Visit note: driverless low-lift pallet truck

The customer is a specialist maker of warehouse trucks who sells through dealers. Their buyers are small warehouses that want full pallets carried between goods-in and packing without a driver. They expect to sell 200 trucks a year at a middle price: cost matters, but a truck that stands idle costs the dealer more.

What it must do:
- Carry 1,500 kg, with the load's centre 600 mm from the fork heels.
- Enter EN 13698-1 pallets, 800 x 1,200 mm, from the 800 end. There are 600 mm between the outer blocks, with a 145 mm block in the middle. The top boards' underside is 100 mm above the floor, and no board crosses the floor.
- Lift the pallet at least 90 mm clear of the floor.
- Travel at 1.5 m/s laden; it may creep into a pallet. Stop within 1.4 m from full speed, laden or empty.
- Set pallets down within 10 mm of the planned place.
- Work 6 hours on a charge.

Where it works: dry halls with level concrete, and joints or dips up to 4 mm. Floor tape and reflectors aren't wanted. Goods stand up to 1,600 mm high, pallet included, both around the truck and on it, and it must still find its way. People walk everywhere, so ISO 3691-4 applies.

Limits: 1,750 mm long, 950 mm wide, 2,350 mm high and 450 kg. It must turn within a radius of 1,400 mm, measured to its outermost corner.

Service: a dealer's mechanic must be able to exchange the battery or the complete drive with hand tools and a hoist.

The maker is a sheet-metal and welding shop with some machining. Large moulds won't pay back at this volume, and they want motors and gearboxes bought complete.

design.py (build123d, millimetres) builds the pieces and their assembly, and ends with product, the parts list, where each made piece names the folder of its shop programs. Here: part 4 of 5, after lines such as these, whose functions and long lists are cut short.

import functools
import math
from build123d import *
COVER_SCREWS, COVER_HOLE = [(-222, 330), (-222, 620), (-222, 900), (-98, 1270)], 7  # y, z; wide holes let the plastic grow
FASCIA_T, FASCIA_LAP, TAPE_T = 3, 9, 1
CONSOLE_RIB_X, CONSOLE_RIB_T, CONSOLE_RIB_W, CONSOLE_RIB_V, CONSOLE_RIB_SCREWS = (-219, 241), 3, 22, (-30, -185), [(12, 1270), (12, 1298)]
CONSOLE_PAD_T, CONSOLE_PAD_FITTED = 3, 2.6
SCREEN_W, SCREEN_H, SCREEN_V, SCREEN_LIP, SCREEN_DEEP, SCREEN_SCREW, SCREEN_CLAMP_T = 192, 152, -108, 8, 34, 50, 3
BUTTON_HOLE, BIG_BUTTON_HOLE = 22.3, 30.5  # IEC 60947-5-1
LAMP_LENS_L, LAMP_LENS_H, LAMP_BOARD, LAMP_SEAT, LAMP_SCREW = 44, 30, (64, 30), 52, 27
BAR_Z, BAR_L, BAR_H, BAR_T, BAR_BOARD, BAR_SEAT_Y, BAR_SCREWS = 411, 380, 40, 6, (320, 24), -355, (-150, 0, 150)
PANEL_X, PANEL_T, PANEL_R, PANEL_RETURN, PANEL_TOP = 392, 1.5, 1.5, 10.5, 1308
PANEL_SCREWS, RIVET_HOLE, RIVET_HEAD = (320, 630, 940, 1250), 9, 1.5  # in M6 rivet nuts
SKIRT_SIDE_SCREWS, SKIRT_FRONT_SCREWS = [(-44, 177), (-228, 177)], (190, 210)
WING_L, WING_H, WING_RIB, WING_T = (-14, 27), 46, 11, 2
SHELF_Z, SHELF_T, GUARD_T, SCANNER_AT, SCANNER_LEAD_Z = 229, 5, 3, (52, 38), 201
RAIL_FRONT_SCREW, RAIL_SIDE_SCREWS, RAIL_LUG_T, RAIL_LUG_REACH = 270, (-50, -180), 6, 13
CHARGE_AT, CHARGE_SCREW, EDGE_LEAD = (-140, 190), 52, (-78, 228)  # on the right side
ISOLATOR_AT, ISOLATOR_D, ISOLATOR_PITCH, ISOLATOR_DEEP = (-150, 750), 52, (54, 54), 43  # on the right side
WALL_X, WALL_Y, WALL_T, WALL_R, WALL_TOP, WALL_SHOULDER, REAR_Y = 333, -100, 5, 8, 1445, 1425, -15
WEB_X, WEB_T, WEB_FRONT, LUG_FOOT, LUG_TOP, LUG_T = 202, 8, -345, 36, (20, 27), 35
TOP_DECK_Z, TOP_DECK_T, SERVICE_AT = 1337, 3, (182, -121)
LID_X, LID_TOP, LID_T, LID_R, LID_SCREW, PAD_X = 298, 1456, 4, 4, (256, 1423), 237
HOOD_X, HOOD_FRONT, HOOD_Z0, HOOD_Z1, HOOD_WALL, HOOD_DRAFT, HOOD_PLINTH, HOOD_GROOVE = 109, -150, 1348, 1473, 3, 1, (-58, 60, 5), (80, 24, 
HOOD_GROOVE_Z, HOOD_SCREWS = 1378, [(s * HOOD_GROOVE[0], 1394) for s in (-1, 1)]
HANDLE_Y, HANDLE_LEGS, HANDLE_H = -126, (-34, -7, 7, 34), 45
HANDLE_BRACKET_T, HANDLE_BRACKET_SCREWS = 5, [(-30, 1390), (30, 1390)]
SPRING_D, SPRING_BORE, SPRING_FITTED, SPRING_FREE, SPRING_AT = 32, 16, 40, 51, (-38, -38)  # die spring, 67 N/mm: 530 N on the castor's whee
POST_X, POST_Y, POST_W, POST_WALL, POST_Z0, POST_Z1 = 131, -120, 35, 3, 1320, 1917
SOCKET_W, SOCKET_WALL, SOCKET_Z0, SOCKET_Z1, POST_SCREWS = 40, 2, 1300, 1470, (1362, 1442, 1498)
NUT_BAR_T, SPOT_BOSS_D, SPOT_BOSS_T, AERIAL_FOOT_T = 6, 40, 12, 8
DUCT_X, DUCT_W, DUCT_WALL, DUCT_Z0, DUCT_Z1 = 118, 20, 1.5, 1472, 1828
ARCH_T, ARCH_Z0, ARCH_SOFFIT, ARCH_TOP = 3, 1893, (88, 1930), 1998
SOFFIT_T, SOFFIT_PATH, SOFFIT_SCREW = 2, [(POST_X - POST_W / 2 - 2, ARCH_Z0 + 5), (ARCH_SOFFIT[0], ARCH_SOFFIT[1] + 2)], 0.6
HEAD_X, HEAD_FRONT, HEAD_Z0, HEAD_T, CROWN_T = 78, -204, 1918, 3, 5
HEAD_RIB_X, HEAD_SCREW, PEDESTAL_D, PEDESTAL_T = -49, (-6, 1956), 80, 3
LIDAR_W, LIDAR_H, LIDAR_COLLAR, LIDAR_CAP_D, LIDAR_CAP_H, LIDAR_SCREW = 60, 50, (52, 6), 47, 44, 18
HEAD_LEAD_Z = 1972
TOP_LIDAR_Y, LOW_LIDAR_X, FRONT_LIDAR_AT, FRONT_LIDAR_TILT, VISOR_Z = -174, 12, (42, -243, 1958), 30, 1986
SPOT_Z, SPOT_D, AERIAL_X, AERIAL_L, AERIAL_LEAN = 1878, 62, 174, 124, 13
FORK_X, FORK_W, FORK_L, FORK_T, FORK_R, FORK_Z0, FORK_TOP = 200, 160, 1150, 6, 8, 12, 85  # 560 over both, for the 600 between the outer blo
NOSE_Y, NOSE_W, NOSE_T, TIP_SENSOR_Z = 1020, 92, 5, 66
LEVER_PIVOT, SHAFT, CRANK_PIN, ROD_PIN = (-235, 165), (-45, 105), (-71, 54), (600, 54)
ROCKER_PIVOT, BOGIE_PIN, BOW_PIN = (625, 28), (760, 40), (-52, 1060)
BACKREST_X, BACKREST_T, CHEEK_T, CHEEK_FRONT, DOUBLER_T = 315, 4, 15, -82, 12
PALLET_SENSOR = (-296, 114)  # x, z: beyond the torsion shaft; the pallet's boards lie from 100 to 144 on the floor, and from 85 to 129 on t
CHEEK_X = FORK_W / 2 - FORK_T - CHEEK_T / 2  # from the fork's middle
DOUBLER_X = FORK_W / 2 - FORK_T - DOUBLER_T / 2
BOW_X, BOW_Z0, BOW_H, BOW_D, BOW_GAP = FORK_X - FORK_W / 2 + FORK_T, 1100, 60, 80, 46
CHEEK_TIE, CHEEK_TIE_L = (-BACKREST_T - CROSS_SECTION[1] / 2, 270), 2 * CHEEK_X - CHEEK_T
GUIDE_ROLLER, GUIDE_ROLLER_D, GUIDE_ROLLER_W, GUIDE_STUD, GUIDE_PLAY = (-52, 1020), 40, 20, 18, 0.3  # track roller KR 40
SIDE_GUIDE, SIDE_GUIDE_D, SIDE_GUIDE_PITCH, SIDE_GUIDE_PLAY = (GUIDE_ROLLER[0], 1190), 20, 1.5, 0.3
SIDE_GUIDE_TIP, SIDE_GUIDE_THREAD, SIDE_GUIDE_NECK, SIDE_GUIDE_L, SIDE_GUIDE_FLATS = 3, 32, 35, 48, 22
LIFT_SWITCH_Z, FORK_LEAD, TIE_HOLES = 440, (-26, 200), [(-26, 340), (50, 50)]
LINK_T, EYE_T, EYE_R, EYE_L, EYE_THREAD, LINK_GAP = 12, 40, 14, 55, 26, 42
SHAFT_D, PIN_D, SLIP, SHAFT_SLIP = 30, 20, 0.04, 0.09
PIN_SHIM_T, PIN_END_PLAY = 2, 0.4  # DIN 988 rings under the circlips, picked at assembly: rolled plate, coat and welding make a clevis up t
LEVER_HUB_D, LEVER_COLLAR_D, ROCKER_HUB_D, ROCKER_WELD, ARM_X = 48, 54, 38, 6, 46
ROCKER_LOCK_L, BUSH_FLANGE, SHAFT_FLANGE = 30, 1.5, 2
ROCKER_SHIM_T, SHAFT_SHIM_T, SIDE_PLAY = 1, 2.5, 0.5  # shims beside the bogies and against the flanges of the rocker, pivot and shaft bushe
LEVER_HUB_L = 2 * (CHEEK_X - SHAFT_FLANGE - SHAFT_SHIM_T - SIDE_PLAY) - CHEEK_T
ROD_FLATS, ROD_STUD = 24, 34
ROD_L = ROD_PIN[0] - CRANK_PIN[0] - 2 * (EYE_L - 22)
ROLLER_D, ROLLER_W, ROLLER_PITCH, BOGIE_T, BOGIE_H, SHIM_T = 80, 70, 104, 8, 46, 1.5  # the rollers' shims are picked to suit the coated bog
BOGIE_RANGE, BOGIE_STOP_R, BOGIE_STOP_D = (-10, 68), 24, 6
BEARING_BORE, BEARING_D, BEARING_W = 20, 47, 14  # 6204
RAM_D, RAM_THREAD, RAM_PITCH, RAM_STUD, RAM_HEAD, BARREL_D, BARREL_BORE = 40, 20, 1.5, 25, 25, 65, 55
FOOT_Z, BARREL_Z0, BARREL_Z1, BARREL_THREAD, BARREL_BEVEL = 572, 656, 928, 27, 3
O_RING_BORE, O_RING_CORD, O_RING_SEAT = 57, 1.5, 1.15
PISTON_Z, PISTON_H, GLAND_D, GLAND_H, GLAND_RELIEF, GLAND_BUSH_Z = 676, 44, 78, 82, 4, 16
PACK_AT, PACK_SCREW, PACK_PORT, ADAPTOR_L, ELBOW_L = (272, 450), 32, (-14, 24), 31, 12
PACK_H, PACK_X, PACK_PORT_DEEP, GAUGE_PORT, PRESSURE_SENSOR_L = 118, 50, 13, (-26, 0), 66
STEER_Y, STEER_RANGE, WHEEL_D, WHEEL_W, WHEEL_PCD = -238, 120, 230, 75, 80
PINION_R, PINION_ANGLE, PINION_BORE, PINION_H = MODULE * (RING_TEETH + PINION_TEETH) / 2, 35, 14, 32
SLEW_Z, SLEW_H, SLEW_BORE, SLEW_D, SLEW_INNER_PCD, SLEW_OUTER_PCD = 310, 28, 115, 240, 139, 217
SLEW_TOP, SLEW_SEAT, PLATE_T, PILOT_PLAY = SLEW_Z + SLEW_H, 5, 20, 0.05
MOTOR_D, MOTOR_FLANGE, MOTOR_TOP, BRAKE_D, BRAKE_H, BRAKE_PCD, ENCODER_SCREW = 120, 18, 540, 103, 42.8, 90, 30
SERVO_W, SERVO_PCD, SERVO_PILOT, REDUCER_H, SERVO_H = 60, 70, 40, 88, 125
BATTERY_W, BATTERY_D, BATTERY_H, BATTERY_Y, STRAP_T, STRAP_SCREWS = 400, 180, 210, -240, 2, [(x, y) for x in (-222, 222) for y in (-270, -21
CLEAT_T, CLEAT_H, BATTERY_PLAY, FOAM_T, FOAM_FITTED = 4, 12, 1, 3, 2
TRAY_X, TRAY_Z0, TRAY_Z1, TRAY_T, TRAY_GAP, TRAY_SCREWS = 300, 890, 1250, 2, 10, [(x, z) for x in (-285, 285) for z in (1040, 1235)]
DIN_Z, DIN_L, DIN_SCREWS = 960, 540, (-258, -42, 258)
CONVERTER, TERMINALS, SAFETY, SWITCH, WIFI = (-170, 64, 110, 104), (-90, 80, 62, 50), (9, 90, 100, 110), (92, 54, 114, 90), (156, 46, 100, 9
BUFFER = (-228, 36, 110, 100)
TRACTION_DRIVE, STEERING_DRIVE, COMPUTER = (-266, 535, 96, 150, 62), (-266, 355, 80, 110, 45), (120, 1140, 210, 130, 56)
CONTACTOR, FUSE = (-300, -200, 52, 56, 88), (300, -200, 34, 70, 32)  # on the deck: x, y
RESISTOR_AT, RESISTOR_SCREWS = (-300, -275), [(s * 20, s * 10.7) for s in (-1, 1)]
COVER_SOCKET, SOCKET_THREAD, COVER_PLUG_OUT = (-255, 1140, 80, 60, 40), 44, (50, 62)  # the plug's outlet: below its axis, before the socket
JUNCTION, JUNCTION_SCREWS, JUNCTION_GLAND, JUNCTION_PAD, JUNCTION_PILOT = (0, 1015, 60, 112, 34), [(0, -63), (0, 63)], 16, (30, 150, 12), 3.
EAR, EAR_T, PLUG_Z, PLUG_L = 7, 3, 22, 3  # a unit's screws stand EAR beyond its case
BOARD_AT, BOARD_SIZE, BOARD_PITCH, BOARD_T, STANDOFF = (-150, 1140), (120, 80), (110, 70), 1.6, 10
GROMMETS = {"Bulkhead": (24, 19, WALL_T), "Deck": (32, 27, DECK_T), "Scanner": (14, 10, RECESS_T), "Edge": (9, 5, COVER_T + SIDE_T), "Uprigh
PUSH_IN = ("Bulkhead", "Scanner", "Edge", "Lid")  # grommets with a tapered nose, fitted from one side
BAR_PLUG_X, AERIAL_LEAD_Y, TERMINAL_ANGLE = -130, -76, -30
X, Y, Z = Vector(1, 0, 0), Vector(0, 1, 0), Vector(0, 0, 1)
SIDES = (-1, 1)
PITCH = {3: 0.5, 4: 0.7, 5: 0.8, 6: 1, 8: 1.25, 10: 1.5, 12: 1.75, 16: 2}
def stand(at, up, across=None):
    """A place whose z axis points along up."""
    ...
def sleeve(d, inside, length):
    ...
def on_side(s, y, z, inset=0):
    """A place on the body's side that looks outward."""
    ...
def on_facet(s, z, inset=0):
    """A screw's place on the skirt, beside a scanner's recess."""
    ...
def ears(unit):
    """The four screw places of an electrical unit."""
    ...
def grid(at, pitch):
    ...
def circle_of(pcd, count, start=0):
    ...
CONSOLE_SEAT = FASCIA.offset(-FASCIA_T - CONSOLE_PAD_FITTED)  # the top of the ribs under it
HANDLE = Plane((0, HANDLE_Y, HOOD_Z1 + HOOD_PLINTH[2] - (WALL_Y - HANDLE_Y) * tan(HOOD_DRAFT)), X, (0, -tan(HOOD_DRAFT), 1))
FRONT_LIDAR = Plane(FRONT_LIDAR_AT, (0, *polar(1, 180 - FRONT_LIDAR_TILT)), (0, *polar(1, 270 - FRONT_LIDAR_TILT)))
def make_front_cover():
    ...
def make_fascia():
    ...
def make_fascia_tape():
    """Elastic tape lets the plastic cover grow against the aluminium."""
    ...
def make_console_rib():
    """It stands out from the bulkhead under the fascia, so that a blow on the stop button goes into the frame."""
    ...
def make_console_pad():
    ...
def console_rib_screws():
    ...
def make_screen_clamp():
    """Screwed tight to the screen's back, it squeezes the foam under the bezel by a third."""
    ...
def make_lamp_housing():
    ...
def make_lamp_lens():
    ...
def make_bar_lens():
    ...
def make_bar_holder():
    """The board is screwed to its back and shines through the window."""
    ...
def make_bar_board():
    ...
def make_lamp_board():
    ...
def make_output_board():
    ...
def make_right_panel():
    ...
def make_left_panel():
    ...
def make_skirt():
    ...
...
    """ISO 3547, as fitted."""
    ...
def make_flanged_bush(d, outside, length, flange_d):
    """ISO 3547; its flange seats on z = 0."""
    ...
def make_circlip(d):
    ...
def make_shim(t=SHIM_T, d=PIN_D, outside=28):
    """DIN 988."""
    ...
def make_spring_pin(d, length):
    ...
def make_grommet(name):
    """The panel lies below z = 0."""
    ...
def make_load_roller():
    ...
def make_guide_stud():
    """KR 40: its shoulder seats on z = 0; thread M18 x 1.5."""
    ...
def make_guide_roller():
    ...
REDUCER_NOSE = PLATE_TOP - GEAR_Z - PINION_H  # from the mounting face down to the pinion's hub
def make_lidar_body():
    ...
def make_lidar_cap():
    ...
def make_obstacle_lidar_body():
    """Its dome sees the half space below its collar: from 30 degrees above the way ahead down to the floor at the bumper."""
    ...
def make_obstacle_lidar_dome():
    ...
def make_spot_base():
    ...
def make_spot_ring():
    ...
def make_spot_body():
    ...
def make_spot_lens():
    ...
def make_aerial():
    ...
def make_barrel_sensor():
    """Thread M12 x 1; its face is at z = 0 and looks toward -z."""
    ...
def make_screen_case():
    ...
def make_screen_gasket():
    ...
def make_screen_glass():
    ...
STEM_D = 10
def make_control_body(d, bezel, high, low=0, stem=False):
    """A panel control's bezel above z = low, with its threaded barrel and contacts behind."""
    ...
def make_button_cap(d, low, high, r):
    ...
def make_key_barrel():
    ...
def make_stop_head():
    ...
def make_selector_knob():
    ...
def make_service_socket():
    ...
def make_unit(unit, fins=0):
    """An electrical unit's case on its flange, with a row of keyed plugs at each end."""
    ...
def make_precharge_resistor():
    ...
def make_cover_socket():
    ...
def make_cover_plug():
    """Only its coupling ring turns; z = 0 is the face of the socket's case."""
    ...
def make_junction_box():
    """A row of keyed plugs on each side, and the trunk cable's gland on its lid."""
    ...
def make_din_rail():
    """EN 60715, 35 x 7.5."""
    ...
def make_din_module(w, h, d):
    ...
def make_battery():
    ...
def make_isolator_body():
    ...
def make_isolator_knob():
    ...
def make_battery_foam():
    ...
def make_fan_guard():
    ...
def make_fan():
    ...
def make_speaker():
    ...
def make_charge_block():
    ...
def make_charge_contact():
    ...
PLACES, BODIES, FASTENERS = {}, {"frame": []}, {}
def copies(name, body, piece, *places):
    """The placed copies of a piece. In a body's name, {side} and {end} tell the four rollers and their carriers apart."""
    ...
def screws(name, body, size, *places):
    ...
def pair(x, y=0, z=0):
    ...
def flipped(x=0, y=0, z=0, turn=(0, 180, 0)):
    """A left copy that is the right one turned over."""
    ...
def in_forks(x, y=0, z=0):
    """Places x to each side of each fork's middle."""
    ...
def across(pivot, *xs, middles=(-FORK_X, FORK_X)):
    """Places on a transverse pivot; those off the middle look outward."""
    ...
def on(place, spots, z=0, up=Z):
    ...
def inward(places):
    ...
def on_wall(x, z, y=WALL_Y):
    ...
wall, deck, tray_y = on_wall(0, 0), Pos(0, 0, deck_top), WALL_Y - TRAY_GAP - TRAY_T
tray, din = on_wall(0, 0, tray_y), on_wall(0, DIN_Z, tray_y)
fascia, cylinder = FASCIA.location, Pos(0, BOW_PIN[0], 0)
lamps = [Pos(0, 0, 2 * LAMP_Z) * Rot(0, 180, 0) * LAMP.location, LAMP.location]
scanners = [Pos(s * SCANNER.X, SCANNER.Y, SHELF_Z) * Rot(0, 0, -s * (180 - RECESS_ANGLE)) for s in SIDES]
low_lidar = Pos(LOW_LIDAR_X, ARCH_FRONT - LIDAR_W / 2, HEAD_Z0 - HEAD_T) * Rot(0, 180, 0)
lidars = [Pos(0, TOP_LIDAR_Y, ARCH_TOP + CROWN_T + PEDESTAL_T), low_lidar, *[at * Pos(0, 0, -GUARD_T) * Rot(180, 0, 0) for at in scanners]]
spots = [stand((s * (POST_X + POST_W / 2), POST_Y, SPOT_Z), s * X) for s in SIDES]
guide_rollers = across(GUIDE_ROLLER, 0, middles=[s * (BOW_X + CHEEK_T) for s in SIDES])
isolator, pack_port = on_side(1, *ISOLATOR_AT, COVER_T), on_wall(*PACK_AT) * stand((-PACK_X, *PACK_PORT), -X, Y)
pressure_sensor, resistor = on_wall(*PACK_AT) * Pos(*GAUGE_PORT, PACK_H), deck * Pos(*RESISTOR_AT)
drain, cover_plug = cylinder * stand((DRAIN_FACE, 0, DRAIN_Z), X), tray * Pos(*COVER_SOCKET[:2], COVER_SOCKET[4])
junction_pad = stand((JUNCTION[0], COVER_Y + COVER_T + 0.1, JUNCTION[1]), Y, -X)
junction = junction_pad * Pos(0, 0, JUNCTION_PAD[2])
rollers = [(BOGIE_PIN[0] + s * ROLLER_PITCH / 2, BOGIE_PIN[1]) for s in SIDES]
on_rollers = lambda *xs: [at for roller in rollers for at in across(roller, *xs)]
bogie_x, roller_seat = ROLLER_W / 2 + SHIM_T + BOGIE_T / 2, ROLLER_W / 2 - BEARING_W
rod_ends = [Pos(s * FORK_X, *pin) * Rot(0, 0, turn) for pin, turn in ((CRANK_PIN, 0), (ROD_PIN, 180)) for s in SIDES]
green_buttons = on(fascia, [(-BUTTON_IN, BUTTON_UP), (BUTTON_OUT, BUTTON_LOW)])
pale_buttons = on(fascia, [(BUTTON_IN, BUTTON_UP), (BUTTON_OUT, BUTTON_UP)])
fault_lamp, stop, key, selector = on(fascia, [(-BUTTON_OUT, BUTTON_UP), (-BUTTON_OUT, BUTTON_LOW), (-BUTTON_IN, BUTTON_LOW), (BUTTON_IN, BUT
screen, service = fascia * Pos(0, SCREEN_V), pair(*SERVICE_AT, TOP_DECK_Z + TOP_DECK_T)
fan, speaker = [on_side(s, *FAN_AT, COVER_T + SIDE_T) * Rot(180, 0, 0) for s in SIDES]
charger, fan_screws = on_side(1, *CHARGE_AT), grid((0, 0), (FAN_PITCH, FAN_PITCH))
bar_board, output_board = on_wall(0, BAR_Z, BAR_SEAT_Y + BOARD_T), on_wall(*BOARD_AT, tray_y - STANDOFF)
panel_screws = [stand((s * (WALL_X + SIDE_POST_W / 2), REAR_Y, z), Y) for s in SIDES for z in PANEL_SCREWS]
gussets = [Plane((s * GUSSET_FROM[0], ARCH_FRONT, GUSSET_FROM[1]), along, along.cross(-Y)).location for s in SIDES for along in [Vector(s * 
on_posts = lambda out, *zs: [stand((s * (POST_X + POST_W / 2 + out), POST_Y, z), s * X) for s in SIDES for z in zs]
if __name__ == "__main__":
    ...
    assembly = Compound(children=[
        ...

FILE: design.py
        *copies("Outer cheek", "forks", make_outer_cheek(), *pair(FORK_X + CHEEK_X)),  # Outer cheek
        *copies("Cross member", "forks", make_cross_member(), stand((-BOW_X, -BACKREST_T - 32, 48), X, Y), stand((-BOW_X, *CHEEK_TIE), X, Z)),  # Cross member
        *copies("Cheek tie", "forks", make_cheek_tie(), *[stand((s * FORK_X - CHEEK_TIE_L / 2, *CHEEK_TIE), X, Z) for s in SIDES]),  # Cheek tie
        *copies("Bow", "forks", make_bow(), stand((-BOW_X, -BACKREST_T - BOW_D / 2, BOW_Z0 + BOW_H / 2), X, Y)),  # Bow
        *copies("Bow lug", "forks", make_bow_lug(), *pair((BOW_GAP + LINK_T) / 2, *BOW_PIN)),  # Bow lug
        *copies("Backrest", "forks", make_backrest()),  # Backrest
        *copies("Shaft bush", "forks", make_flanged_bush(SHAFT_D, SHAFT_D + 4, 16, 42), *inward(across(SHAFT, CHEEK_T / 2 - CHEEK_X, CHEEK_X - CHEEK_T / 2))),  # Shaft bush
        *copies("Shaft shim", "forks", make_shim(SHAFT_SHIM_T, SHAFT_D, 42), *across(SHAFT, *[s * (LEVER_HUB_L / 2 + SIDE_PLAY) for s in SIDES])),  # Shaft shim
        *copies("Tip sensor", "forks", make_barrel_sensor(), *[on_wall(s * FORK_X, TIP_SENSOR_Z, FORK_L - 1) for s in SIDES]),  # Tip sensor
        *copies("Pallet sensor", "forks", make_barrel_sensor(), on_wall(*PALLET_SENSOR, 0)),  # Pallet sensor
        *copies("Sensor nut", "forks", make_nut(12, 17, 4), *[on_wall(s * FORK_X, TIP_SENSOR_Z, FORK_L - NOSE_T) for s in SIDES], on_wall(*PALLET_SENSOR, -BACKREST_T)),  # Sensor nut
        *copies("Upright grommet", "forks", make_grommet("Upright"), *across(FORK_LEAD, 0, middles=[s * (BOW_X + CHEEK_T) for s in SIDES])),  # Upright grommet
        *copies("Cheek grommet", "forks", make_grommet("Upright"), *across(FORK_LEAD, 0, middles=[-FORK_X - CHEEK_X - CHEEK_T / 2])),  # Cheek grommet
        *copies("Guide stud", "forks", make_guide_stud(), *guide_rollers),  # Guide stud
        *copies("Guide roller", "{side} guide roller", make_guide_roller(), *guide_rollers),  # Guide roller
        *copies("Guide washer", "forks", sleeve(34, GUIDE_STUD + 1, 3), *inward(at * Pos(0, 0, -CHEEK_T) for at in guide_rollers)),  # Guide washer
        *copies("Guide nut", "forks", make_nut(GUIDE_STUD, 27, 15), *inward(at * Pos(0, 0, -CHEEK_T - 3) for at in guide_rollers)),  # Guide nut
        *copies("Bow pin", "forks", make_bow_pin(), *across(BOW_PIN, 0, middles=[0])),  # Bow pin
        *copies("Bow shim", "forks", make_shim(PIN_SHIM_T), *across(BOW_PIN, -BOW_W / 2, BOW_W / 2, middles=[0])),  # Bow shim
        *copies("Bow circlip", "forks", make_circlip(PIN_D), *across(BOW_PIN, -BOW_GRIP / 2, BOW_GRIP / 2, middles=[0])),  # Bow circlip
        *copies("Rocker pin", "forks", make_rocker_pin(), *across(ROCKER_PIVOT, 0)),  # Rocker pin
        *copies("Rocker pin lock", "forks", make_spring_pin(4, ROCKER_LOCK_L), *inward(pair(FORK_X + DOUBLER_X, ROCKER_PIVOT[0], ROCKER_PIVOT[1] - ROCKER_LOCK_L / 2))),  # Rocker pin lock
        *copies("Rocker shim", "forks", make_shim(ROCKER_SHIM_T), *across(ROCKER_PIVOT, *[s * (ARM_X + LINK_T + BUSH_FLANGE + k * ROCKER_SHIM_T) for k in (0, 1) for s in SIDES])),  # Rocker shim

        *copies("Lever hub", "levers", make_lever_hub(), *across(SHAFT, 0)),  # Lever hub
        *copies("Lever plate", "levers", make_lever_plate(), *in_forks((LINK_GAP + LINK_T) / 2)),  # Lever plate
        *copies("Torsion shaft", "levers", make_torsion_shaft(), *across(SHAFT, 0, middles=[0])),  # Torsion shaft
        *copies("Lever lock", "levers", make_spring_pin(8, 50), *pair(FORK_X, SHAFT[0], SHAFT[1] + 25)),  # Lever lock
        *copies("Lever pin", "levers", make_lever_pin(), *across(LEVER_PIVOT, 0)),  # Lever pin
        *copies("Pivot shim", "levers", make_shim(), *across(LEVER_PIVOT, *[s * (LUG_T / 2 + BUSH_FLANGE) for s in SIDES])),  # Pivot shim
        *copies("Lever shim", "levers", make_shim(PIN_SHIM_T), *across(LEVER_PIVOT, -LINK_W / 2, LINK_W / 2)),  # Lever shim
        *copies("Lever circlip", "levers", make_circlip(PIN_D), *across(LEVER_PIVOT, -LINK_GRIP / 2, LINK_GRIP / 2)),  # Lever circlip
        *copies("Crank pin", "levers", make_lever_pin(), *across(CRANK_PIN, 0)),  # Crank pin
        *copies("Crank shim", "levers", make_shim(PIN_SHIM_T), *across(CRANK_PIN, -LINK_W / 2, LINK_W / 2)),  # Crank shim
        *copies("Crank circlip", "levers", make_circlip(PIN_D), *across(CRANK_PIN, -LINK_GRIP / 2, LINK_GRIP / 2)),  # Crank circlip
        *copies("Push rod", "{side} rod", make_push_rod(), *[stand((s * FORK_X, (CRANK_PIN[0] + ROD_PIN[0]) / 2, ROD_PIN[1]), Y, X) for s in SIDES]),  # Push rod
        *copies("Crank eye", "{side} rod", make_crank_eye(), *rod_ends[:2]),  # Crank eye
        *copies("Rod eye", "{side} rod", make_rod_eye(), *rod_ends[2:]),  # Rod eye
        *copies("Crank jam nut", "{side} rod", make_nut(16, 24, 8), *[at * stand((0, EYE_L, 0), Y, Z) for at in rod_ends[:2]]),  # Crank jam nut
        *copies("Jam nut", "{side} rod", make_nut(16, 24, 8), *[at * stand((0, EYE_L, 0), Y, Z) for at in rod_ends[2:]]),  # Jam nut
        *copies("Eye bush", "{side} rod", make_bush(PIN_D, PIN_D + 2, EYE_T / 2), *[at * stand((0, 0, 0), s * X, -s * Z) for at in rod_ends for s in SIDES]),  # Eye bush
        *copies("Rocker hub", "{side} rocker", make_rocker_hub(), *[at * Pos(0, 0, -ARM_X) for at in across(ROCKER_PIVOT, 0)]),  # Rocker hub
        *copies("Rocker lug", "{side} rocker", make_rocker_lug(), *in_forks((LINK_GAP + LINK_T) / 2)),  # Rocker lug
        *copies("Rocker arm", "{side} rocker", make_rocker_arm(), *in_forks(ARM_X + LINK_T / 2)),  # Rocker arm
        *copies("Rocker bush", "{side} rocker", make_flanged_bush(PIN_D, PIN_D + 3, 21.5, 30), *across(ROCKER_PIVOT, -ARM_X - LINK_T, ARM_X + LINK_T)),  # Rocker bush
        *copies("Bogie bush", "{side} rocker", make_bush(PIN_D, PIN_D + 3, LINK_T), *inward(across(BOGIE_PIN, -ARM_X - LINK_T, ARM_X + LINK_T))),  # Bogie bush
        *copies("Rod pin", "{side} rocker", make_lever_pin(), *across(ROD_PIN, 0)),  # Rod pin
        *copies("Rod shim", "{side} rocker", make_shim(PIN_SHIM_T), *across(ROD_PIN, -LINK_W / 2, LINK_W / 2)),  # Rod shim
        *copies("Rod circlip", "{side} rocker", make_circlip(PIN_D), *across(ROD_PIN, -LINK_GRIP / 2, LINK_GRIP / 2)),  # Rod circlip
        *copies("Bogie plate", "{side} bogie", make_bogie_plate(), *in_forks(bogie_x, *BOGIE_PIN)),  # Bogie plate
        *copies("Bogie pin", "{side} bogie", make_bogie_pin(), *across(BOGIE_PIN, 0)),  # Bogie pin

        *copies("Bogie shim", "{side} bogie", make_shim(ROCKER_SHIM_T), *across(BOGIE_PIN, *[s * (bogie_x + BOGIE_T / 2) for s in SIDES])),  # Bogie shim
        *copies("Bogie pin lock", "{side} bogie", make_spring_pin(4, 20), *in_forks(bogie_x, BOGIE_PIN[0], BOGIE_PIN[1] + BOGIE_H / 2 - 1)),  # Bogie pin lock
        *copies("Bogie stop", "{side} bogie", make_spring_pin(BOGIE_STOP_D, 20), *across((BOGIE_PIN[0] + BOGIE_STOP_R, BOGIE_PIN[1]), -ARM_X - LINK_T, ARM_X + LINK_T)),  # Bogie stop
        *copies("Roller axle", "{side} bogie", make_roller_axle(), *on_rollers(0)),  # Roller axle
        *copies("Axle lock", "{side} bogie", make_spring_pin(4, 30), *[at for y, z in rollers for at in in_forks(bogie_x, y, z + 15)]),  # Axle lock
        *copies("Roller shim", "{side} bogie", make_shim(), *on_rollers(-ROLLER_W / 2, ROLLER_W / 2)),  # Roller shim
        *copies("Roller spacer", "{side} bogie", make_roller_spacer(), *[at * Pos(0, 0, -roller_seat) for at in on_rollers(0)]),  # Roller spacer
        *copies("Bearing inner ring", "{side} bogie", sleeve(28.6, BEARING_BORE, BEARING_W), *on_rollers(-roller_seat, roller_seat)),  # Bearing inner ring
        *copies("Bearing outer ring", "{side} {end} roller", sleeve(BEARING_D, 28.7, BEARING_W), *on_rollers(-roller_seat, roller_seat)),  # Bearing outer ring
        *copies("Load roller", "{side} {end} roller", make_load_roller(), *on_rollers(0)),  # Load roller

        *copies("Traction drive", "frame", make_unit(TRACTION_DRIVE, 6), on_wall(*TRACTION_DRIVE[:2])),  # Traction drive
        *copies("Steering drive", "frame", make_unit(STEERING_DRIVE, 5), on_wall(*STEERING_DRIVE[:2])),  # Steering drive
        *copies("Contactor", "frame", make_unit(CONTACTOR), deck * Pos(*CONTACTOR[:2])),  # Contactor
        *copies("Main fuse", "frame", make_unit(FUSE), deck * Pos(*FUSE[:2])),  # Main fuse
        *copies("Precharge resistor", "frame", make_precharge_resistor(), resistor),  # Precharge resistor
        *screws("Resistor screw", "frame", "ISO4762 M3x8", *on(resistor, RESISTOR_SCREWS, 2.5)),  # Resistor screw
        *screws("Unit screw", "frame", "ISO4762 M4x8", *on(wall, ears(TRACTION_DRIVE) + ears(STEERING_DRIVE), EAR_T), *on(deck, ears(CONTACTOR) + ears(FUSE), EAR_T)),  # Unit screw
        *copies("Electrics tray", "frame", make_electrics_tray(), Pos(0, WALL_Y - TRAY_GAP, 0)),  # Electrics tray
        *copies("Tray spacer", "frame", sleeve(10, 5.3, TRAY_GAP), *on(wall, TRAY_SCREWS)),  # Tray spacer
        *screws("Tray screw", "frame", "ISO4762 M4x16", *on(tray, TRAY_SCREWS)),  # Tray screw
        *copies("Tray nut", "frame", make_clinch_nut(4), *on(tray, ears(COMPUTER) + ears(COVER_SOCKET) + [(x, DIN_Z) for x in DIN_SCREWS], -TRAY_T, -Z)),  # Tray nut
        *copies("Standoff nut", "frame", make_clinch_nut(3), *on(tray, grid(BOARD_AT, BOARD_PITCH), -TRAY_T, -Z)),  # Standoff nut
        *copies("Computer", "frame", make_unit(COMPUTER, 14), tray * Pos(*COMPUTER[:2])),  # Computer
        *screws("Computer screw", "frame", "ISO4762 M4x8", *on(tray, ears(COMPUTER), EAR_T)),  # Computer screw
        *copies("Cover socket", "frame", make_cover_socket(), tray * Pos(*COVER_SOCKET[:2])),  # Cover socket
        *screws("Socket screw", "frame", "ISO4762 M4x8", *on(tray, ears(COVER_SOCKET), EAR_T)),  # Socket screw
        *copies("Cover plug", "frame", make_cover_plug(), cover_plug),  # Cover plug
        *copies("DIN rail", "frame", make_din_rail(), din),  # DIN rail
        *screws("DIN rail screw", "frame", "ISO7380 M4x6", *on(din, [(x, 0) for x in DIN_SCREWS], 1)),  # DIN rail screw
        *copies("Converter", "frame", make_din_module(*CONVERTER[1:]), din * Pos(CONVERTER[0], 0)),  # Converter
        *copies("Buffer module", "frame", make_din_module(*BUFFER[1:]), din * Pos(BUFFER[0], 0)),  # Buffer module
        *copies("Terminal block", "frame", make_din_module(*TERMINALS[1:]), din * Pos(TERMINALS[0], 0)),  # Terminal block
        *copies("Safety controller", "frame", make_din_module(*SAFETY[1:]), din * Pos(SAFETY[0], 0)),  # Safety controller
        *copies("Ethernet switch", "frame", make_din_module(*SWITCH[1:]), din * Pos(SWITCH[0], 0)),  # Ethernet switch
        *copies("Wi-Fi client", "frame", make_din_module(*WIFI[1:]), din * Pos(WIFI[0], 0)),  # Wi-Fi client
        *copies("Standoff", "frame", make_standoff(), *on(tray, grid(BOARD_AT, BOARD_PITCH))),  # Standoff
        *copies("Output board", "frame", make_output_board(), output_board),  # Output board
        *screws("Board screw", "frame", "ISO4762 M3x6", *on(output_board, grid((0, 0), BOARD_PITCH), BOARD_T)),  # Board screw
        *copies("Battery", "frame", make_battery(), deck * Pos(0, BATTERY_Y)),  # Battery
        *copies("Battery strap", "frame", make_battery_strap(), deck),  # Battery strap
        *copies("Battery foam", "frame", make_battery_foam(), deck * Pos(0, BATTERY_Y, BATTERY_H + FOAM_FITTED)),  # Battery foam
        *screws("Strap screw", "frame", "ISO4762 M6x8", *on(deck, STRAP_SCREWS, STRAP_T)),  # Strap screw
        *copies("Isolator body", "frame", make_isolator_body(), isolator),  # Isolator body
        *copies("Isolator knob", "frame", make_isolator_knob(), isolator),  # Isolator knob
        *screws("Isolator screw", "frame", "ISO7380 M4x10", *on(isolator, grid((0, 0), ISOLATOR_PITCH), 4)),  # Isolator screw
        *copies("Console rib", "frame", make_console_rib(), *[Pos(x, 0, 0) for x in CONSOLE_RIB_X]),  # Console rib
        *copies("Console pad", "frame", make_console_pad(), *[Pos(x, 0, 0) * CONSOLE_SEAT.location for x in CONSOLE_RIB_X]),  # Console pad
        *screws("Rib screw", "frame", "ISO4762 M5x8", *on(wall, console_rib_screws(), CONSOLE_RIB_T)),  # Rib screw
        *copies("Fan", "frame", make_fan(), fan),  # Fan
        *copies("Fan guard", "frame", make_fan_guard(), fan * Pos(0, 0, 25)),  # Fan guard
        *screws("Fan screw", "frame", "ISO4762 M4x35", *on(fan, fan_screws, 30)),  # Fan screw
        *copies("Speaker", "frame", make_speaker(), speaker),  # Speaker
        *screws("Speaker screw", "frame", "ISO4762 M4x8", *on(speaker, fan_screws, 3)),  # Speaker screw

        *copies("Gantry post", "frame", make_gantry_post(), *flipped(POST_X, POST_Y, POST_Z0, (0, 0, 180))),  # Gantry post
        *copies("Aerial duct", "frame", make_aerial_duct(), *pair(DUCT_X, POST_Y + (POST_W + DUCT_W) / 2, DUCT_Z0)),  # Aerial duct
        *copies("Rear arch", "frame", make_rear_arch(), Pos(0, POST_Y + POST_W / 2 + ARCH_T, 0)),  # Rear arch
        *copies("Arch soffit", "frame", make_arch_soffit()),  # Arch soffit
        *copies("Soffit lug", "frame", make_soffit_lug(), *[at * Pos(0, 0, -SOFFIT_T) for at in soffit_screws()]),  # Soffit lug
        *screws("Soffit screw", "frame", "ISO7380 M6x8", *soffit_screws()),  # Soffit screw
        *copies("Arch gusset", "frame", make_arch_gusset(), *gussets),  # Arch gusset
        *copies("Arch cap", "frame", make_arch_cap(), Pos(0, POST_Y, 0)),  # Arch cap
        *copies("Front arch", "frame", make_front_arch(), Pos(0, POST_Y - POST_W / 2, 0)),  # Front arch
        *copies("Head box", "frame", make_head_box()),  # Head box
        *copies("Head grommet", "frame", make_grommet("Head"), on_wall(FRONT_LIDAR_AT[0], HEAD_LEAD_Z, HEAD_FRONT)),  # Head grommet
        *copies("Head floor", "frame", make_head_floor(), Pos(0, 0, HEAD_Z0)),  # Head floor
        *copies("Head plate", "frame", make_head_plate(), Pos(0, 0, ARCH_TOP)),  # Head plate
        *copies("Head rib", "frame", make_head_rib(), Pos(HEAD_RIB_X, HEAD_FRONT, 0)),  # Head rib
        *screws("Head screw", "frame", "ISO7380 M5x8", on_wall(*HEAD_SCREW, HEAD_FRONT)),  # Head screw
        *copies("Lidar pedestal", "frame", make_lidar_pedestal(), Pos(0, TOP_LIDAR_Y, ARCH_TOP + CROWN_T)),  # Lidar pedestal
        *copies("Visor", "frame", make_visor()),  # Visor
        *copies("Aerial foot", "frame", make_aerial_foot(), *flipped(AERIAL_X, POST_Y, POST_Z1, (0, 0, 180))),  # Aerial foot
        *copies("Aerial", "frame", make_aerial(), *flipped(AERIAL_X, POST_Y, POST_Z1, (0, 0, 180))),  # Aerial
        *copies("Spot boss", "frame", make_spot_boss(), *spots),  # Spot boss
        *copies("Spot base", "frame", make_spot_base(), *spots),  # Spot base
        *copies("Spot ring", "frame", make_spot_ring(), *spots),  # Spot ring
        *copies("Spot body", "frame", make_spot_body(), *spots),  # Spot body
        *copies("Spot lens", "frame", make_spot_lens(), *spots),  # Spot lens
        *copies("Lidar body", "frame", make_lidar_body(), *lidars),  # Lidar body
        *copies("Lidar cap", "frame", make_lidar_cap(), *[at * Pos(0, 0, LIDAR_H) for at in lidars]),  # Lidar cap
        *copies("Obstacle lidar body", "frame", make_obstacle_lidar_body(), FRONT_LIDAR.location),  # Obstacle lidar body
        *copies("Obstacle lidar dome", "frame", make_obstacle_lidar_dome(), FRONT_LIDAR.location * Pos(0, 0, LIDAR_H)),  # Obstacle lidar dome
        *screws("Top lidar screw", "frame", "ISO4762 M4x16", *on(lidars[0], [(s * LIDAR_SCREW, 0) for s in SIDES], -CROWN_T - PEDESTAL_T, -Z)),  # Top lidar screw
        *screws("Lidar screw", "frame", "ISO7380 M4x10", *front_lidar_screws(HEAD_T), *on(low_lidar, [(s * LIDAR_SCREW, LIDAR_W / 2 + ARCH_T) for s in SIDES], LIDAR_H / 2, Y)),  # Lidar screw
        *copies("Nut bar", "frame", make_nut_bar(), *pair(POST_X + POST_W / 2 - POST_WALL - NUT_BAR_T / 2, POST_Y)),  # Nut bar
        *screws("Nut bar screw", "frame", "ISO7380 M6x10", *on_posts(0, POST_SCREWS[-1])),  # Nut bar screw
        *screws("Post screw", "frame", "ISO7380 M6x12", *on_posts(SOCKET_WALL, *POST_SCREWS[:-1])),  # Post screw
        *copies("Scanner guard", "frame", make_scanner_guard(), *scanners),  # Scanner guard
        *screws("Scanner screw", "frame", "ISO7380 M4x16", *[p for at in scanners for p in on(at, [(s * LIDAR_SCREW, 0) for s in SIDES], SHELF_T)]),  # Scanner screw
        *copies("Centre hood", "frame", make_centre_hood()),  # Centre hood
        *screws("Hood screw", "frame", "TAPPING 4.2x16", *on(wall, HOOD_SCREWS, -WALL_T, -Z)),  # Hood screw
        *copies("Handle", "frame", make_handle(), HANDLE.location),  # Handle
        *screws("Handle screw", "frame", "TAPPING 4.2x19", *on(HANDLE.location, [(x, 0) for x in HANDLE_LEGS], -HOOD_WALL - HANDLE_BRACKET_T, -Z)),  # Handle screw
        *copies("Handle bracket", "frame", make_handle_bracket()),  # Handle bracket
        *screws("Bracket screw", "frame", "ISO4762 M5x10", *on(wall, HANDLE_BRACKET_SCREWS, -WALL_T, -Z)),  # Bracket screw
        *copies("Lid", "frame", make_lid()),  # Lid
        *copies("Lid pad", "frame", make_lid_pad(), *pair(PAD_X, -66, LID_TOP)),  # Lid pad
        *copies("Lid grommet", "frame", make_grommet("Lid"), *pair(DUCT_X, AERIAL_LEAD_Y, LID_TOP)),  # Lid grommet
        *copies("Lid washer", "frame", sleeve(20, 10.5, 2), *[on_wall(s * LID_SCREW[0], LID_SCREW[1]) for s in SIDES]),  # Lid washer
        *screws("Lid screw", "frame", "ISO7380 M10x25", *[on_wall(s * LID_SCREW[0], LID_SCREW[1], WALL_Y - 2) for s in SIDES]),  # Lid screw
        *copies("Lid nut", "frame", make_lock_nut(), *on(wall, [(s * LID_SCREW[0], LID_SCREW[1]) for s in SIDES], -WALL_T - LID_T, -Z)),  # Lid nut
        *copies("Service socket", "frame", make_service_socket(), *service),  # Service socket
        *copies("Socket nut", "frame", make_nut(22, 26, 5), *[at * stand((0, 0, -TOP_DECK_T), -Z) for at in service]),  # Socket nut

        *copies("Skirt", "frame", make_skirt()),  # Skirt
        *screws("Skirt screw", "frame", "ISO7380 M5x8", *[on_side(s, *at) for s in SIDES for at in SKIRT_SIDE_SCREWS]),  # Skirt screw
        *copies("Scanner wing", "frame", make_scanner_wing(), *[on_facet(s, sum(SKIRT_FRONT_SCREWS) / 2) for s in SIDES]),  # Scanner wing
        *screws("Wing screw", "frame", "ISO7380 M5x10", *[on_facet(s, z, -WING_T) for s in SIDES for z in SKIRT_FRONT_SCREWS]),  # Wing screw
        *copies("Edge grommet", "frame", make_grommet("Edge"), *[on_side(s, *EDGE_LEAD) for s in SIDES]),  # Edge grommet
        *copies("Charge block", "frame", make_charge_block(), charger),  # Charge block
        *copies("Charge contact", "frame", make_charge_contact(), *on(charger, [(0, -12), (0, 12)])),  # Charge contact
        *screws("Charge screw", "frame", "ISO7380 M5x20", *on(charger, [(s * CHARGE_SCREW, 0) for s in SIDES], 10)),  # Charge screw
        *copies("Bumper rail", "frame", make_bumper_rail()),  # Bumper rail
        *copies("Bumper beam", "frame", make_bumper_beam()),  # Bumper beam
        *copies("Rail lug", "frame", make_rail_lug(), *rail_lugs()),  # Rail lug
        *screws("Rail screw", "frame", "ISO4762 M8x16", *inward(at * Pos(0, 0, -RAIL_LUG_T) for at in rail_lugs())),  # Rail screw
        *copies("Safety edge", "frame", make_safety_edge()),  # Safety edge
        *copies("Switch ribbon", "frame", make_safety_ribbon()),  # Switch ribbon
        *copies("Front cover", "frame", make_front_cover()),  # Front cover
        *copies("Cover washer", "frame", sleeve(15, 5.3, 1), *[on_side(s, *at) for s in SIDES for at in COVER_SCREWS]),  # Cover washer
        *screws("Cover screw", "frame", "ISO7380 M5x10", *[on_side(s, *at, -1) for s in SIDES for at in COVER_SCREWS]),  # Cover screw
        *copies("Left panel", "frame", make_left_panel()),  # Left panel
        *copies("Right panel", "frame", make_right_panel()),  # Right panel
        *copies("Rivet nut", "frame", make_rivet_nut(), *panel_screws),  # Rivet nut
        *screws("Panel screw", "frame", "ISO7380 M6x16", *[at * Pos(0, 0, RIVET_HEAD + PANEL_T) for at in panel_screws]),  # Panel screw
        *copies("Lamp housing", "frame", make_lamp_housing(), *lamps),  # Lamp housing
        *copies("Lamp lens", "frame", make_lamp_lens(), *lamps),  # Lamp lens
        *copies("Lamp board", "frame", make_lamp_board(), *[at * Pos(0, 0, LAMP_SEAT - BOARD_T) for at in lamps]),  # Lamp board
        *screws("Lamp screw", "frame", "TAPPING 2.9x9.5", *[p for at in lamps for p in on(at, [(s * LAMP_SCREW, 0) for s in SIDES], LAMP_SEAT - BOARD_T, -Z)]),  # Lamp screw
        *copies("Bar holder", "frame", make_bar_holder(), Pos(0, 0, BAR_Z)),  # Bar holder
        *copies("Bar board", "frame", make_bar_board(), bar_board),  # Bar board
        *screws("Bar screw", "frame", "TAPPING 2.9x9.5", *on(bar_board, [(x, 0) for x in BAR_SCREWS], 0, -Z)),  # Bar screw
        *copies("Bar lens", "frame", make_bar_lens(), Pos(0, 0, BAR_Z)),  # Bar lens
        *copies("Junction pad", "frame", make_junction_pad(), junction_pad),  # Junction pad
        *copies("Junction box", "frame", make_junction_box(), junction),  # Junction box
        *screws("Junction screw", "frame", "TAPPING 4.2x13", *on(junction, JUNCTION_SCREWS, EAR_T)),  # Junction screw
        *copies("Fascia", "frame", make_fascia(), fascia),  # Fascia
        *copies("Fascia tape", "frame", make_fascia_tape(), fascia),  # Fascia tape
        *copies("Screen gasket", "frame", make_screen_gasket(), screen),  # Screen gasket
        *copies("Screen case", "frame", make_screen_case(), screen),  # Screen case
        *copies("Screen glass", "frame", make_screen_glass(), screen),  # Screen glass
        *copies("Screen clamp", "frame", make_screen_clamp(), screen),  # Screen clamp
        *screws("Screen screw", "frame", "ISO4762 M4x10", *on(screen, [(s * SCREEN_SCREW, 0) for s in SIDES], -SCREEN_DEEP - SCREEN_CLAMP_T, -Z)),  # Screen screw
        *copies("Green button body", "frame", make_control_body(30, 44, 4), *green_buttons),  # Green button body
        *copies("Green button cap", "frame", make_button_cap(37, 4, 3, 2.5), *green_buttons),  # Green button cap
        *copies("Green button nut", "frame", make_nut(30, 35, 5), *[at * stand((0, 0, -FASCIA_T), -Z) for at in green_buttons]),  # Green button nut
        *copies("Pale button body", "frame", make_control_body(22, 33, 2), *pale_buttons),  # Pale button body
        *copies("Pale button cap", "frame", make_button_cap(29.5, 2, 1.5, 1), *pale_buttons),  # Pale button cap
        *copies("Fault lamp body", "frame", make_control_body(22, 31, 3), fault_lamp),  # Fault lamp body
        *copies("Fault lamp lens", "frame", make_button_cap(26, 3, 4, 3), fault_lamp),  # Fault lamp lens
        *copies("Stop disc", "frame", sleeve(68, BUTTON_HOLE, 3), stop),  # Stop disc
        *copies("Stop body", "frame", make_control_body(22, 36, 10, 3), stop),  # Stop body
        *copies("Stop head", "frame", make_stop_head(), stop),  # Stop head
        *copies("Key switch body", "frame", make_control_body(22, 36, 8, stem=True), key),  # Key switch body
        *copies("Key switch ring", "frame", sleeve(34, STEM_D, 8), key * Pos(0, 0, 8)),  # Key switch ring
        *copies("Key switch barrel", "frame", make_key_barrel(), key),  # Key switch barrel
        *copies("Selector body", "frame", make_control_body(22, 31, 8, stem=True), selector),  # Selector body
        *copies("Selector knob", "frame", make_selector_knob(), selector),  # Selector knob
        *copies("Control nut", "frame", make_nut(22, 26, 5), *[at * stand((0, 0, -FASCIA_T), -Z) for at in (*pale_buttons, fault_lamp, stop, key, selector)]),  # Control nut
    ])

    # ============================================================ Product
    def made(material, finish, *names, **more):
        return {name: {"folder": name.lower().replace(" ", "_"), "material": material, "finish": finish, **more} for name in names}

    def bought(name, **parts):
        """A bought unit: for each of its pieces, material, finish, grams and threads."""
        return {piece.replace("_", " "): {"bought": name, "material": material, "finish": finish, "grams": grams, **({"threads": list(threads)} if threads else {})}
                for piece, (material, finish, grams, *threads) in parts.items()}

    def female(d, spots, z0, z1, pitch=None):
        return [{"male": False, "d": d, "pitch": pitch or PITCH[d], "from": [*at, z0], "to": [*at, z1]} for at in spots]

    def male(d, pitch, z0, z1):
        return {"male": True, "d": d, "pitch": pitch, "from": [0, 0, z0], "to": [0, 0, z1]}

    def named(*names):
        """Copies by name: a piece's name stands for all of its copies."""
        return [c for name in names for c in ([f"{name}-{k + 1}" for k in range(len(PLACES[name]))] if name in PLACES else [name])]

    def place_of(copy):
        name, _, number = copy.rpartition("-")
        return PLACES[name][int(number) - 1]

    def put(way, travel, *names):
        return [{"put": named(*names), "from": list(way), "travel": travel}]

    def first(*names):
        return [{"put": named(*names)}]

    def axial(travel, *names, sign=1, way=Z):
        """Puts each copy along its own axis; those that come from one way share a step."""
        steps = {}
        for copy in named(*names):
            along = (place_of(copy) * Pos(way * sign)).position - place_of(copy).position
            steps.setdefault(tuple(round(v, 6) + 0.0 for v in along), []).append(copy)
        return [step for along, group in steps.items() for step in put(along, travel, *group)]

    def sideways(travel, name, sign=1):
        """The left half of the copies from the left, the right half from the right."""
        group = named(name)
        return put(-X * sign, travel, *group[:len(group) // 2]) + put(X * sign, travel, *group[len(group) // 2:])

    def group(name, way, travel, *steps):
        return [{"group": name, "steps": sum(steps, [])}, {"put": ["@" + name], "from": list(way), "travel": travel}]

    def joined(how, *pairs):
        """Joins the copies of two names: each of the more numerous to its share of the others."""
        joins = []
        for a, b in pairs:
            many, few = sorted((named(a), named(b)), key=len, reverse=True)
            joins += [[copy, few[k * len(few) // len(many)], how] for k, copy in enumerate(many)]
        return joins

    def hinge(name, parent, body, at, axis, **more):
        return {"name": name, "type": "hinge", "on": parent, "moves": body, "at": list(at), "axis": list(axis), **more}

    BLACK, WHITE, BLUE = "#161616 paint", "#f2f2f0 paint", "#1f5fd6 plastic"
    S235, S355, SHAFT_STEEL, PIN_STEEL = "mild steel S235", "structural steel S355", "hardened shaft steel", "alloy steel 42CrMo4"  # bought quenched and tempered
    BUSH, SPRING = ("steel strip with bronze and PTFE lining", "tin-plated steel"), ("spring steel", "blackened steel")
    SENSOR, CONTROL = ("nickel-plated brass", "nickel", 35, male(12, 1, 0, 42)), ("pa66", "black plastic", 35, male(22, 1.5, -16, 0))
    SIDE_NAMES = list(zip(SIDES, ("left", "right"), (1, 2)))
    CLIP_PINS = ("Bow", "Base", "Lever", "Crank", "Rod")
    lidar_threads = [*female(4, [(s * LIDAR_SCREW, 0) for s in SIDES], 0, 10),
                     *[{"male": False, "d": 4, "pitch": 0.7, "from": [s * LIDAR_SCREW, LIDAR_W / 2, LIDAR_H / 2], "to": [s * LIDAR_SCREW, LIDAR_W / 2 - 10, LIDAR_H / 2]} for s in SIDES]]
    pieces = {
        **made(S235, BLACK, "Bulkhead", "Side post", "Post cap", "Post gusset", "Castor plate", "Pivot lug", "Web", "Lower bracket", "Upper bracket", "Deck", "Cylinder rib", "Cylinder foot", "Console rib",
               "Side plate", "Post socket", "Top deck", "Left recess", "Right recess", "Scanner shelf", "Scanner guard", "Drive plate", "Switch lug", "Skirt", "Bumper rail", "Rail lug",
               "Gantry post", "Aerial duct", "Rear arch", "Arch soffit", "Arch cap", "Front arch", "Head box", "Head floor", "Head plate", "Visor", "Aerial foot", "Lid", "Lid pad", "Fork nose",
               "Fork conduit", "Battery cleat", "Handle bracket", "Spot boss", "Scanner wing", "Soffit lug", "Arch gusset", "Head rib", "Lidar pedestal", "Drain boss"),
        **made(S355, BLACK, "Fork", "Doubler", "Upright", "Outer cheek", "Cheek tie", "Cross member", "Bow", "Bow lug", "Backrest", "Lever hub", "Lever plate", "Rocker hub", "Rocker lug",
               "Rocker arm", "Bogie plate", "Cylinder base", "Guide rib", "Bumper beam"),
        **made(S355, BLACK, "Barrel", threads=[male(BARREL_D, 2, BARREL_Z1 - BARREL_Z0 - BARREL_THREAD, BARREL_Z1 - BARREL_Z0)]),
        **made("steel C45", "zinc steel", "Gland", threads=female(BARREL_D, [(0, 0)], 4 - BARREL_THREAD, -GLAND_RELIEF, 2)),
        **made(SHAFT_STEEL, "chrome", "Piston rod", threads=[male(RAM_THREAD, RAM_PITCH, -RAM_STUD, -4)]),
        **made("ductile iron", "cast iron", "Piston", threads=female(RAM_THREAD, [(0, 0)], PISTON_H, PISTON_H - RAM_STUD - 3, RAM_PITCH)),
        **made(PIN_STEEL, "zinc steel", "Push rod", threads=[male(16, 2, s * (ROD_L / 2 - ROD_STUD + 4), s * ROD_L / 2) for s in SIDES]),
        **made(S355, "zinc steel", "Rod eye", "Crank eye", threads=[{"male": False, "d": 16, "pitch": 2, "from": [0, EYE_L, 0], "to": [0, EYE_L - EYE_THREAD, 0]}]),
        **made(PIN_STEEL, "ground steel", "Rocker pin", "Bogie pin", "Roller axle", "Lever pin", "Bow pin", "Base pin"),
        **made(SHAFT_STEEL, "ground steel", "Torsion shaft"),
        **{name: {"folder": "lever_pin", "material": PIN_STEEL, "finish": "ground steel"} for name in ("Crank pin", "Rod pin")},
        **made("phosphor bronze", "bronze", "Side guide", threads=[male(SIDE_GUIDE_D, SIDE_GUIDE_PITCH, SIDE_GUIDE_TIP, SIDE_GUIDE_THREAD)]),
        **made(PIN_STEEL, "blackened steel", "Ring gear", "Pinion"),
        **made(S235, "steel", "Stop tube", "Roller spacer"),
        **made(S355, "zinc steel", "Steering vane", "Nut bar"),
        **made("galvanised steel DX51D", "zinc steel", "Electrics tray", "Battery strap", "Screen clamp"),
        **made("steel DC01", WHITE, "Left panel", "Right panel"),
        **made("ABS", "#f4f4f2 plastic", "Front cover", "Junction pad"),
        **made("aluminium 5052-H32", "#d9dadb paint", "Fascia"),
        **made("ABS", "#161616 plastic", "Centre hood"),
        **made("PA12", "#161616 plastic", "Handle", "Bar holder", "Pinion guard"),
        **made("PC", "#2e2a10 plastic", "Lamp housing"),
        **made("PC", "#ecd81c plastic", "Lamp lens"),

        **made("acrylic", "#3fc65a plastic", "Bar lens"),
        **made("FR4", "green", "Output board", "Bar board", "Lamp board"),
        **FASTENERS,
        **{name: {**FASTENERS[name], "finish": "zinc steel"} for name in ("Lid screw", "Post screw", "Nut bar screw", "Soffit screw", "Skirt screw", "Wing screw")},
        "Jam nut": {"bought": "ISO4035 M16"}, "Lid washer": {"bought": "ISO7089 M10"}, "Mount washer": {"bought": "ISO7089 M12"}, "Gland O-ring": {"bought": f"ORING {O_RING_BORE}x{O_RING_CORD}"},
        "Side guide nut": {"bought": "ISO4035 M20x1.5"}, "Lid nut": {"bought": "ISO7040 M10"}, "Tray nut": {"bought": "CLINCH M4"}, "Standoff nut": {"bought": "CLINCH M3"},
        **bought("blind rivet nut M6, flat head, sheet 0.5-3, steel", Rivet_nut=("zinc steel", "zinc steel", 4.28, *female(6, [(0, 0)], -7.5, -14))),
        **bought(f"self-adhesive EPDM foam tape {BATTERY_W - 40} x 80 x {FOAM_T}", Battery_foam=("foam", "black rubber", 12)),
        **bought(f"self-adhesive EPDM foam gasket for the screen, {FOAM_T} thick", Screen_gasket=("foam", "black rubber", 2)),
        **bought(f"double-sided acrylic foam tape, {TAPE_T} thick, cut to the console's window", Fascia_tape=("foam", "grey rubber", 12)),
        **bought(f"self-adhesive EPDM strip, {CONSOLE_PAD_T} thick", Console_pad=("rubber EPDM", "black rubber", 9)),
        **bought("thin nut M16, left-hand thread", Crank_jam_nut=("steel", "zinc steel", 18, *female(16, [(0, 0)], 0, 8))),
        **bought("stud type track roller KR 40 with a cylindrical tread, 40 x 20, stud M18 x 1.5, sealed needle bearing, 10 kN", Guide_stud=("bearing steel", "ground steel", 135, male(GUIDE_STUD, 1.5, -36.5, -17.5)),
                 Guide_roller=("bearing steel", "ground steel", 110)),
        **bought("plain washer 19 x 34 x 3", Guide_washer=("steel", "zinc steel", 15)),
        **bought("hexagon nut M18 x 1.5", Guide_nut=("steel", "zinc steel", 46, *female(GUIDE_STUD, [(0, 0)], 0, 15, 1.5))),
        **bought("rubber-lined P-clip for a 12 mm cable", Cable_clip=("steel", "zinc steel", 9)),
        "Bearing inner ring": {"bought": "BEARING 6204"}, "Bearing outer ring": {"bought": "BEARING 6204"},
        **bought("wrapped composite bush 20 x 23 x 25", Rod_bush=(*BUSH, 19), Base_bush=(*BUSH, 19)),
        **bought("wrapped composite bush 20 x 23 x 12", Bogie_bush=(*BUSH, 9)),
        **bought("wrapped composite bush 20 x 22 x 20", Eye_bush=(*BUSH, 10)),
        **bought("wrapped composite bush 40 x 44 x 40", Gland_bush=(*BUSH, 80)),
        **bought("flanged composite bush 20 x 23 x 16.5, flange 30", Pivot_bush=(*BUSH, 15)),
        **bought("flanged composite bush 20 x 23 x 21.5, flange 30", Rocker_bush=(*BUSH, 19)),
        **bought("flanged composite bush 30 x 34 x 16, flange 42", Shaft_bush=(*BUSH, 31)),
        **bought("shaft circlip DIN 471 20 x 1.2, groove 19 x 1.3", **{f"{pin}_circlip": (*SPRING, 1.3) for pin in CLIP_PINS}),
        **bought("shim ring 20 x 28 x 2, steel, DIN 988", **{f"{pin}_shim": ("steel", "steel", 4.7) for pin in CLIP_PINS}),
        **bought("slotted spring pin ISO 8752 4 x 30, heavy duty, 11.24 kN", Axle_lock=(*SPRING, 1.8), Rocker_pin_lock=(*SPRING, 1.8)),
        **bought("slotted spring pin ISO 8752 4 x 20, heavy duty, 11.24 kN", Bogie_pin_lock=(*SPRING, 1.2)),
        **bought("slotted spring pin ISO 8752 6 x 20, heavy duty, 26.04 kN", Bogie_stop=(*SPRING, 2.8)),
        **bought("slotted spring pin ISO 8752 8 x 50, heavy duty, 42.76 kN", Lever_lock=(*SPRING, 12)),
        **bought("support washer DIN 988 20 x 28 x 1.5", **{shim: ("steel", "steel", 3.5) for shim in ("Roller_shim", "Pivot_shim")}),
        **bought("shim ring 20 x 28 x 1, steel, DIN 988", **{shim: ("steel", "steel", 2.4) for shim in ("Rocker_shim", "Bogie_shim")}),
        **bought("support washer DIN 988 30 x 42 x 2.5", Shaft_shim=("steel", "steel", 13.3)),
        **bought("large washer 5.3 x 20 x 1.5", Pinion_washer=("steel", "zinc steel", 3.4)),
        **bought("large washer ISO7093 M5, 15 x 1", Cover_washer=("steel", "zinc steel", 1.2)),
        **bought("sensor lock nut M12 x 1", **{nut: ("brass", "nickel", 4, *female(12, [(0, 0)], 0, 4, 1)) for nut in ("Zero_switch_nut", "Lift_switch_nut", "Sensor_nut")}),
        **{f"{name} grommet": {"bought": f"{'push-in ' if name in PUSH_IN else ''}rubber grommet for a {hole} mm hole, {hole} x {inside}, {wall} mm panel", "material": "rubber", "finish": "black rubber", "grams": round(hole * (wall + 4) / 82, 2)}
           for name, (hole, inside, wall) in GROMMETS.items()},
        **bought("aluminium spacer 5.3 x 10 x 10", Tray_spacer=("aluminium", "aluminium", 1.5)),
        **bought("hexagon standoff M3 x 10, male and female", Standoff=("brass", "nickel", 2, male(3, 0.5, -5, 0), *female(3, [(0, 0)], STANDOFF, STANDOFF - 7))),
        **bought("hydraulic rod seal 40 x 50 x 7, polyurethane u-cup, 400 bar", Rod_seal=("TPU polyurethane 93 shore a", "blue rubber", 4.7)),
        **bought("hydraulic piston seal 55 x 45 x 7, polyurethane u-cup, 400 bar", Piston_seal=("TPU polyurethane 93 shore a", "blue rubber", 5.2)),
        **bought("split piston wear ring 55 x 50 x 9.5, phenolic fabric", Wear_ring=("phenolic laminate", "#7a5a34 plastic", 5)),
        **bought("rod wiper 40 x 50 x 7, metal case", Wiper=("rubber NBR", "black rubber", 6)),
        **bought("straight adaptor G3/8 to M16 x 1.5, DN8, 250 bar", **{f"{end}_fitting": ("steel", "zinc steel", 62, male(16.7, 1.337, -11, 0), male(16, 1.5, ADAPTOR_L - 11, ADAPTOR_L)) for end in ("Hose", "Pack")}),
        **bought("hose elbow with swivel nut M16 x 1.5, DN8, 250 bar", **{f"{end}_elbow": ("steel", "zinc steel", 50, *female(16, [(0, 0)], -9, 0, 1.5)) for end in ("Hose", "Pack")}),
        **bought("push-in fitting R1/8, taper thread with sealant, for 6 mm tube", Drain_fitting=("brass", "nickel", 14, male(9.7, 0.907, -7, 0))),
        **bought("polyurethane load roller 80 x 70 on a steel core, for two 6204 bearings, 600 kg", Load_roller=("polyurethane on steel", "#c4261d plastic", 900)),
        **bought("polyurethane drive wheel 230 x 75, 1120 kg", Drive_wheel=("polyurethane on cast iron", "#3a1512 plastic", 7500)),
        **bought(f"spring-loaded swivel castor 80 x 45, polyurethane, 350 kg, travel 15, die spring of free length {SPRING_FREE}, 67 N/mm", Castor_top=("steel", "zinc steel", 600), Castor_fork=("steel", "blackened steel", 700),
                 Castor_arm=("steel", "blackened steel", 290), Suspension_spring=("spring steel", "steel", 95), Castor_wheel=("polyurethane on cast iron", "#c4261d plastic", 750)),
        **bought("bolted crossed roller bearing 115 x 240 x 28, static 135 kN", Slewing_outer_ring=("bearing steel", "ground steel", 3971),
                 Slewing_inner_ring=("bearing steel", "ground steel", 2829, *female(8, circle_of(SLEW_INNER_PCD, 12), SLEW_H, 0))),
        **bought("helical-bevel wheel gearbox 20:1, 300 N m, oil filled, with taper roller bearings 30206 and a lip seal", Gearbox_housing=("cast iron", "dark grey paint", 11000),
                 Gearbox_bearing=("bearing steel", "ground steel", 230), Gearbox_seal=("rubber NBR", "black rubber", 12), Gearbox_input=("steel", "ground steel", 500), Gearbox_layshaft=("steel", "ground steel", 1800),
                 Gearbox_output=("steel", "ground steel", 2500, *female(10, circle_of(WHEEL_PCD, 5), 26, 41))),
        **bought("permanent-magnet traction motor 48 V 1.5 kW, 5 N m at 3000 rpm, 15 N m peak, 37 A", Traction_rotor=("steel", "steel", 3800),
                 Traction_stator=("aluminium, iron and copper", "black paint", 7200, *female(5, circle_of(BRAKE_PCD, 3, 90), MOTOR_TOP - SLEW_TOP, MOTOR_TOP - SLEW_TOP - 14))),
        **bought("two-stage spring-applied brake 12 N m (6 + 6), 24 V 2 x 18 W, bore 14, 103 x 42.8", Brake_disc=("steel hub, aluminium disc with linings", "black linings", 144),
                 Brake_body=("steel", "zinc steel", 1356, *female(3, [(s * ENCODER_SCREW, 0) for s in SIDES], BRAKE_H, BRAKE_H - 8))),
        **bought("magnetic safety encoder, 2500 lines and two sine-cosine channels, PL d, bore 8", Encoder_body=("pa66", "black plastic", 50), Encoder_magnet=("ferrite on steel", "dark grey", 20)),
        **bought("planetary gearbox 35:1, flange 60, 45 N m, 90 N m peak", Reducer_housing=("steel", "aluminium", 950, *female(5, circle_of(SERVO_PCD, 4), REDUCER_H, REDUCER_H - 12)), Reducer_input=("steel", "steel", 150),
                 Reducer_output=("steel", "steel", 450, *female(5, [(0, 0)], 0.5 - REDUCER_NOSE - PINION_H, 14 - REDUCER_NOSE - PINION_H))),
        **bought("servo motor 48 V 400 W, 1.27 N m at 3000 rpm, 3.8 N m peak, 11 A, two-channel absolute safety encoder, PL d", Steering_stator=("aluminium, iron and copper", "black paint", 1050), Steering_rotor=("steel", "steel", 450)),
        **bought("hydraulic power pack 48 V 1.5 kW, gear pump 5.7 l/min, relief valve 130 bar, check valve, 24 V lowering valve with flow regulator, gauge port, 1.2 l vented tank",
                 Power_pack=("aluminium and steel", "dark grey paint", 10200, *female(10, [(s * PACK_SCREW, 0) for s in SIDES], 0, 18), *female(13.2, [GAUGE_PORT], PACK_H, PACK_H - 14, 1.337),
                             {"male": False, "d": 16.7, "pitch": 1.337, "from": [-PACK_X, *PACK_PORT], "to": [PACK_PORT_DEEP - PACK_X, *PACK_PORT]})),
        **bought("safety pressure transmitter 0 to 160 bar, two channels 4 to 20 mA, 24 V, PL d, G1/4 with its seal", Pressure_sensor=("stainless steel", "stainless steel", 150, male(13.2, 1.337, -12, 0))),
        **bought("inductive proximity switch M12, range 4 mm, 24 V PNP", Zero_switch=SENSOR, Lift_switch=SENSOR),
        **bought("photoelectric sensor M12, 24 V PNP", Tip_sensor=SENSOR, Pallet_sensor=SENSOR),
        **bought("2D lidar 270 degrees, 24 V 4 W, Ethernet and safe field outputs", Lidar_cap=("pc", BLUE, 40), Lidar_body=("aluminium", BLACK, 210, *lidar_threads)),
        **bought("3D lidar with a hemispherical field, 360 x 90 degrees, 0.1 to 30 m, 24 V 8 W, Ethernet", Obstacle_lidar_dome=("pc", BLUE, 40), Obstacle_lidar_body=("aluminium", BLACK, 210, *lidar_threads)),
        **bought("blue warning spot 24 V 6 W, hollow stud M12 with a cable bush", Spot_base=("aluminium", BLACK, 45, male(12, 1, -POST_WALL - 1, SPOT_BOSS_T)), Spot_ring=("aluminium", "aluminium", 80), Spot_body=("aluminium", BLACK, 110), Spot_lens=("pc", BLUE, 25)),
        **bought("Wi-Fi rod aerial 2.4 and 5 GHz, stud M8", Aerial=("abs", "#161616 plastic", 30, male(8, 1.25, -AERIAL_FOOT_T, 0))),
        **bought("7 inch touch screen 24 V 8 W, 192 x 152", Screen_case=("abs", "#161616 plastic", 520, *female(4, [(s * SCREEN_SCREW, 0) for s in SIDES], -SCREEN_DEEP, 9 - SCREEN_DEEP)), Screen_glass=("glass", "#19cfe6 plastic", 60)),
        **bought("push button 30 mm, flush, 1 NO, lit 24 V", Green_button_body=("pa66", "black plastic", 50, male(30, 1.5, -16, 0)), Green_button_cap=("pc", "#43c673 plastic", 4)),
        **bought("panel nut M30 x 1.5", Green_button_nut=("brass", "nickel", 12, *female(30, [(0, 0)], 0, 5, 1.5))),
        **bought("panel nut M22 x 1.5", **{nut: ("brass", "nickel", 8, *female(22, [(0, 0)], 0, 5, 1.5)) for nut in ("Control_nut", "Socket_nut")}),
        **bought("push button 22 mm, flush, 1 NO", Pale_button_body=CONTROL, Pale_button_cap=("pc", "#e8e8e8 plastic", 2)),
        **bought("pilot lamp 22 mm, red, 24 V", Fault_lamp_body=CONTROL, Fault_lamp_lens=("pc", "#b3231f plastic", 2)),
        **bought("emergency stop button 22 mm, 44 mm head, twist release, 2 NC", Stop_body=CONTROL, Stop_head=("pa6", "#e5322a plastic", 14)),
        **bought("yellow emergency stop disc 68 x 22.3", Stop_disc=("pc", "#e9c92b plastic", 10)),
        **bought("panel key switch 22 mm, 2 positions, 2 NO", Key_switch_body=CONTROL, Key_switch_ring=("aluminium", "#f0f0f0 paint", 16), Key_switch_barrel=("pa66", "black plastic", 5)),
        **bought("panel selector switch 22 mm, 3 positions, 2 NO", Selector_body=CONTROL, Selector_knob=("pa66", "black plastic", 6)),
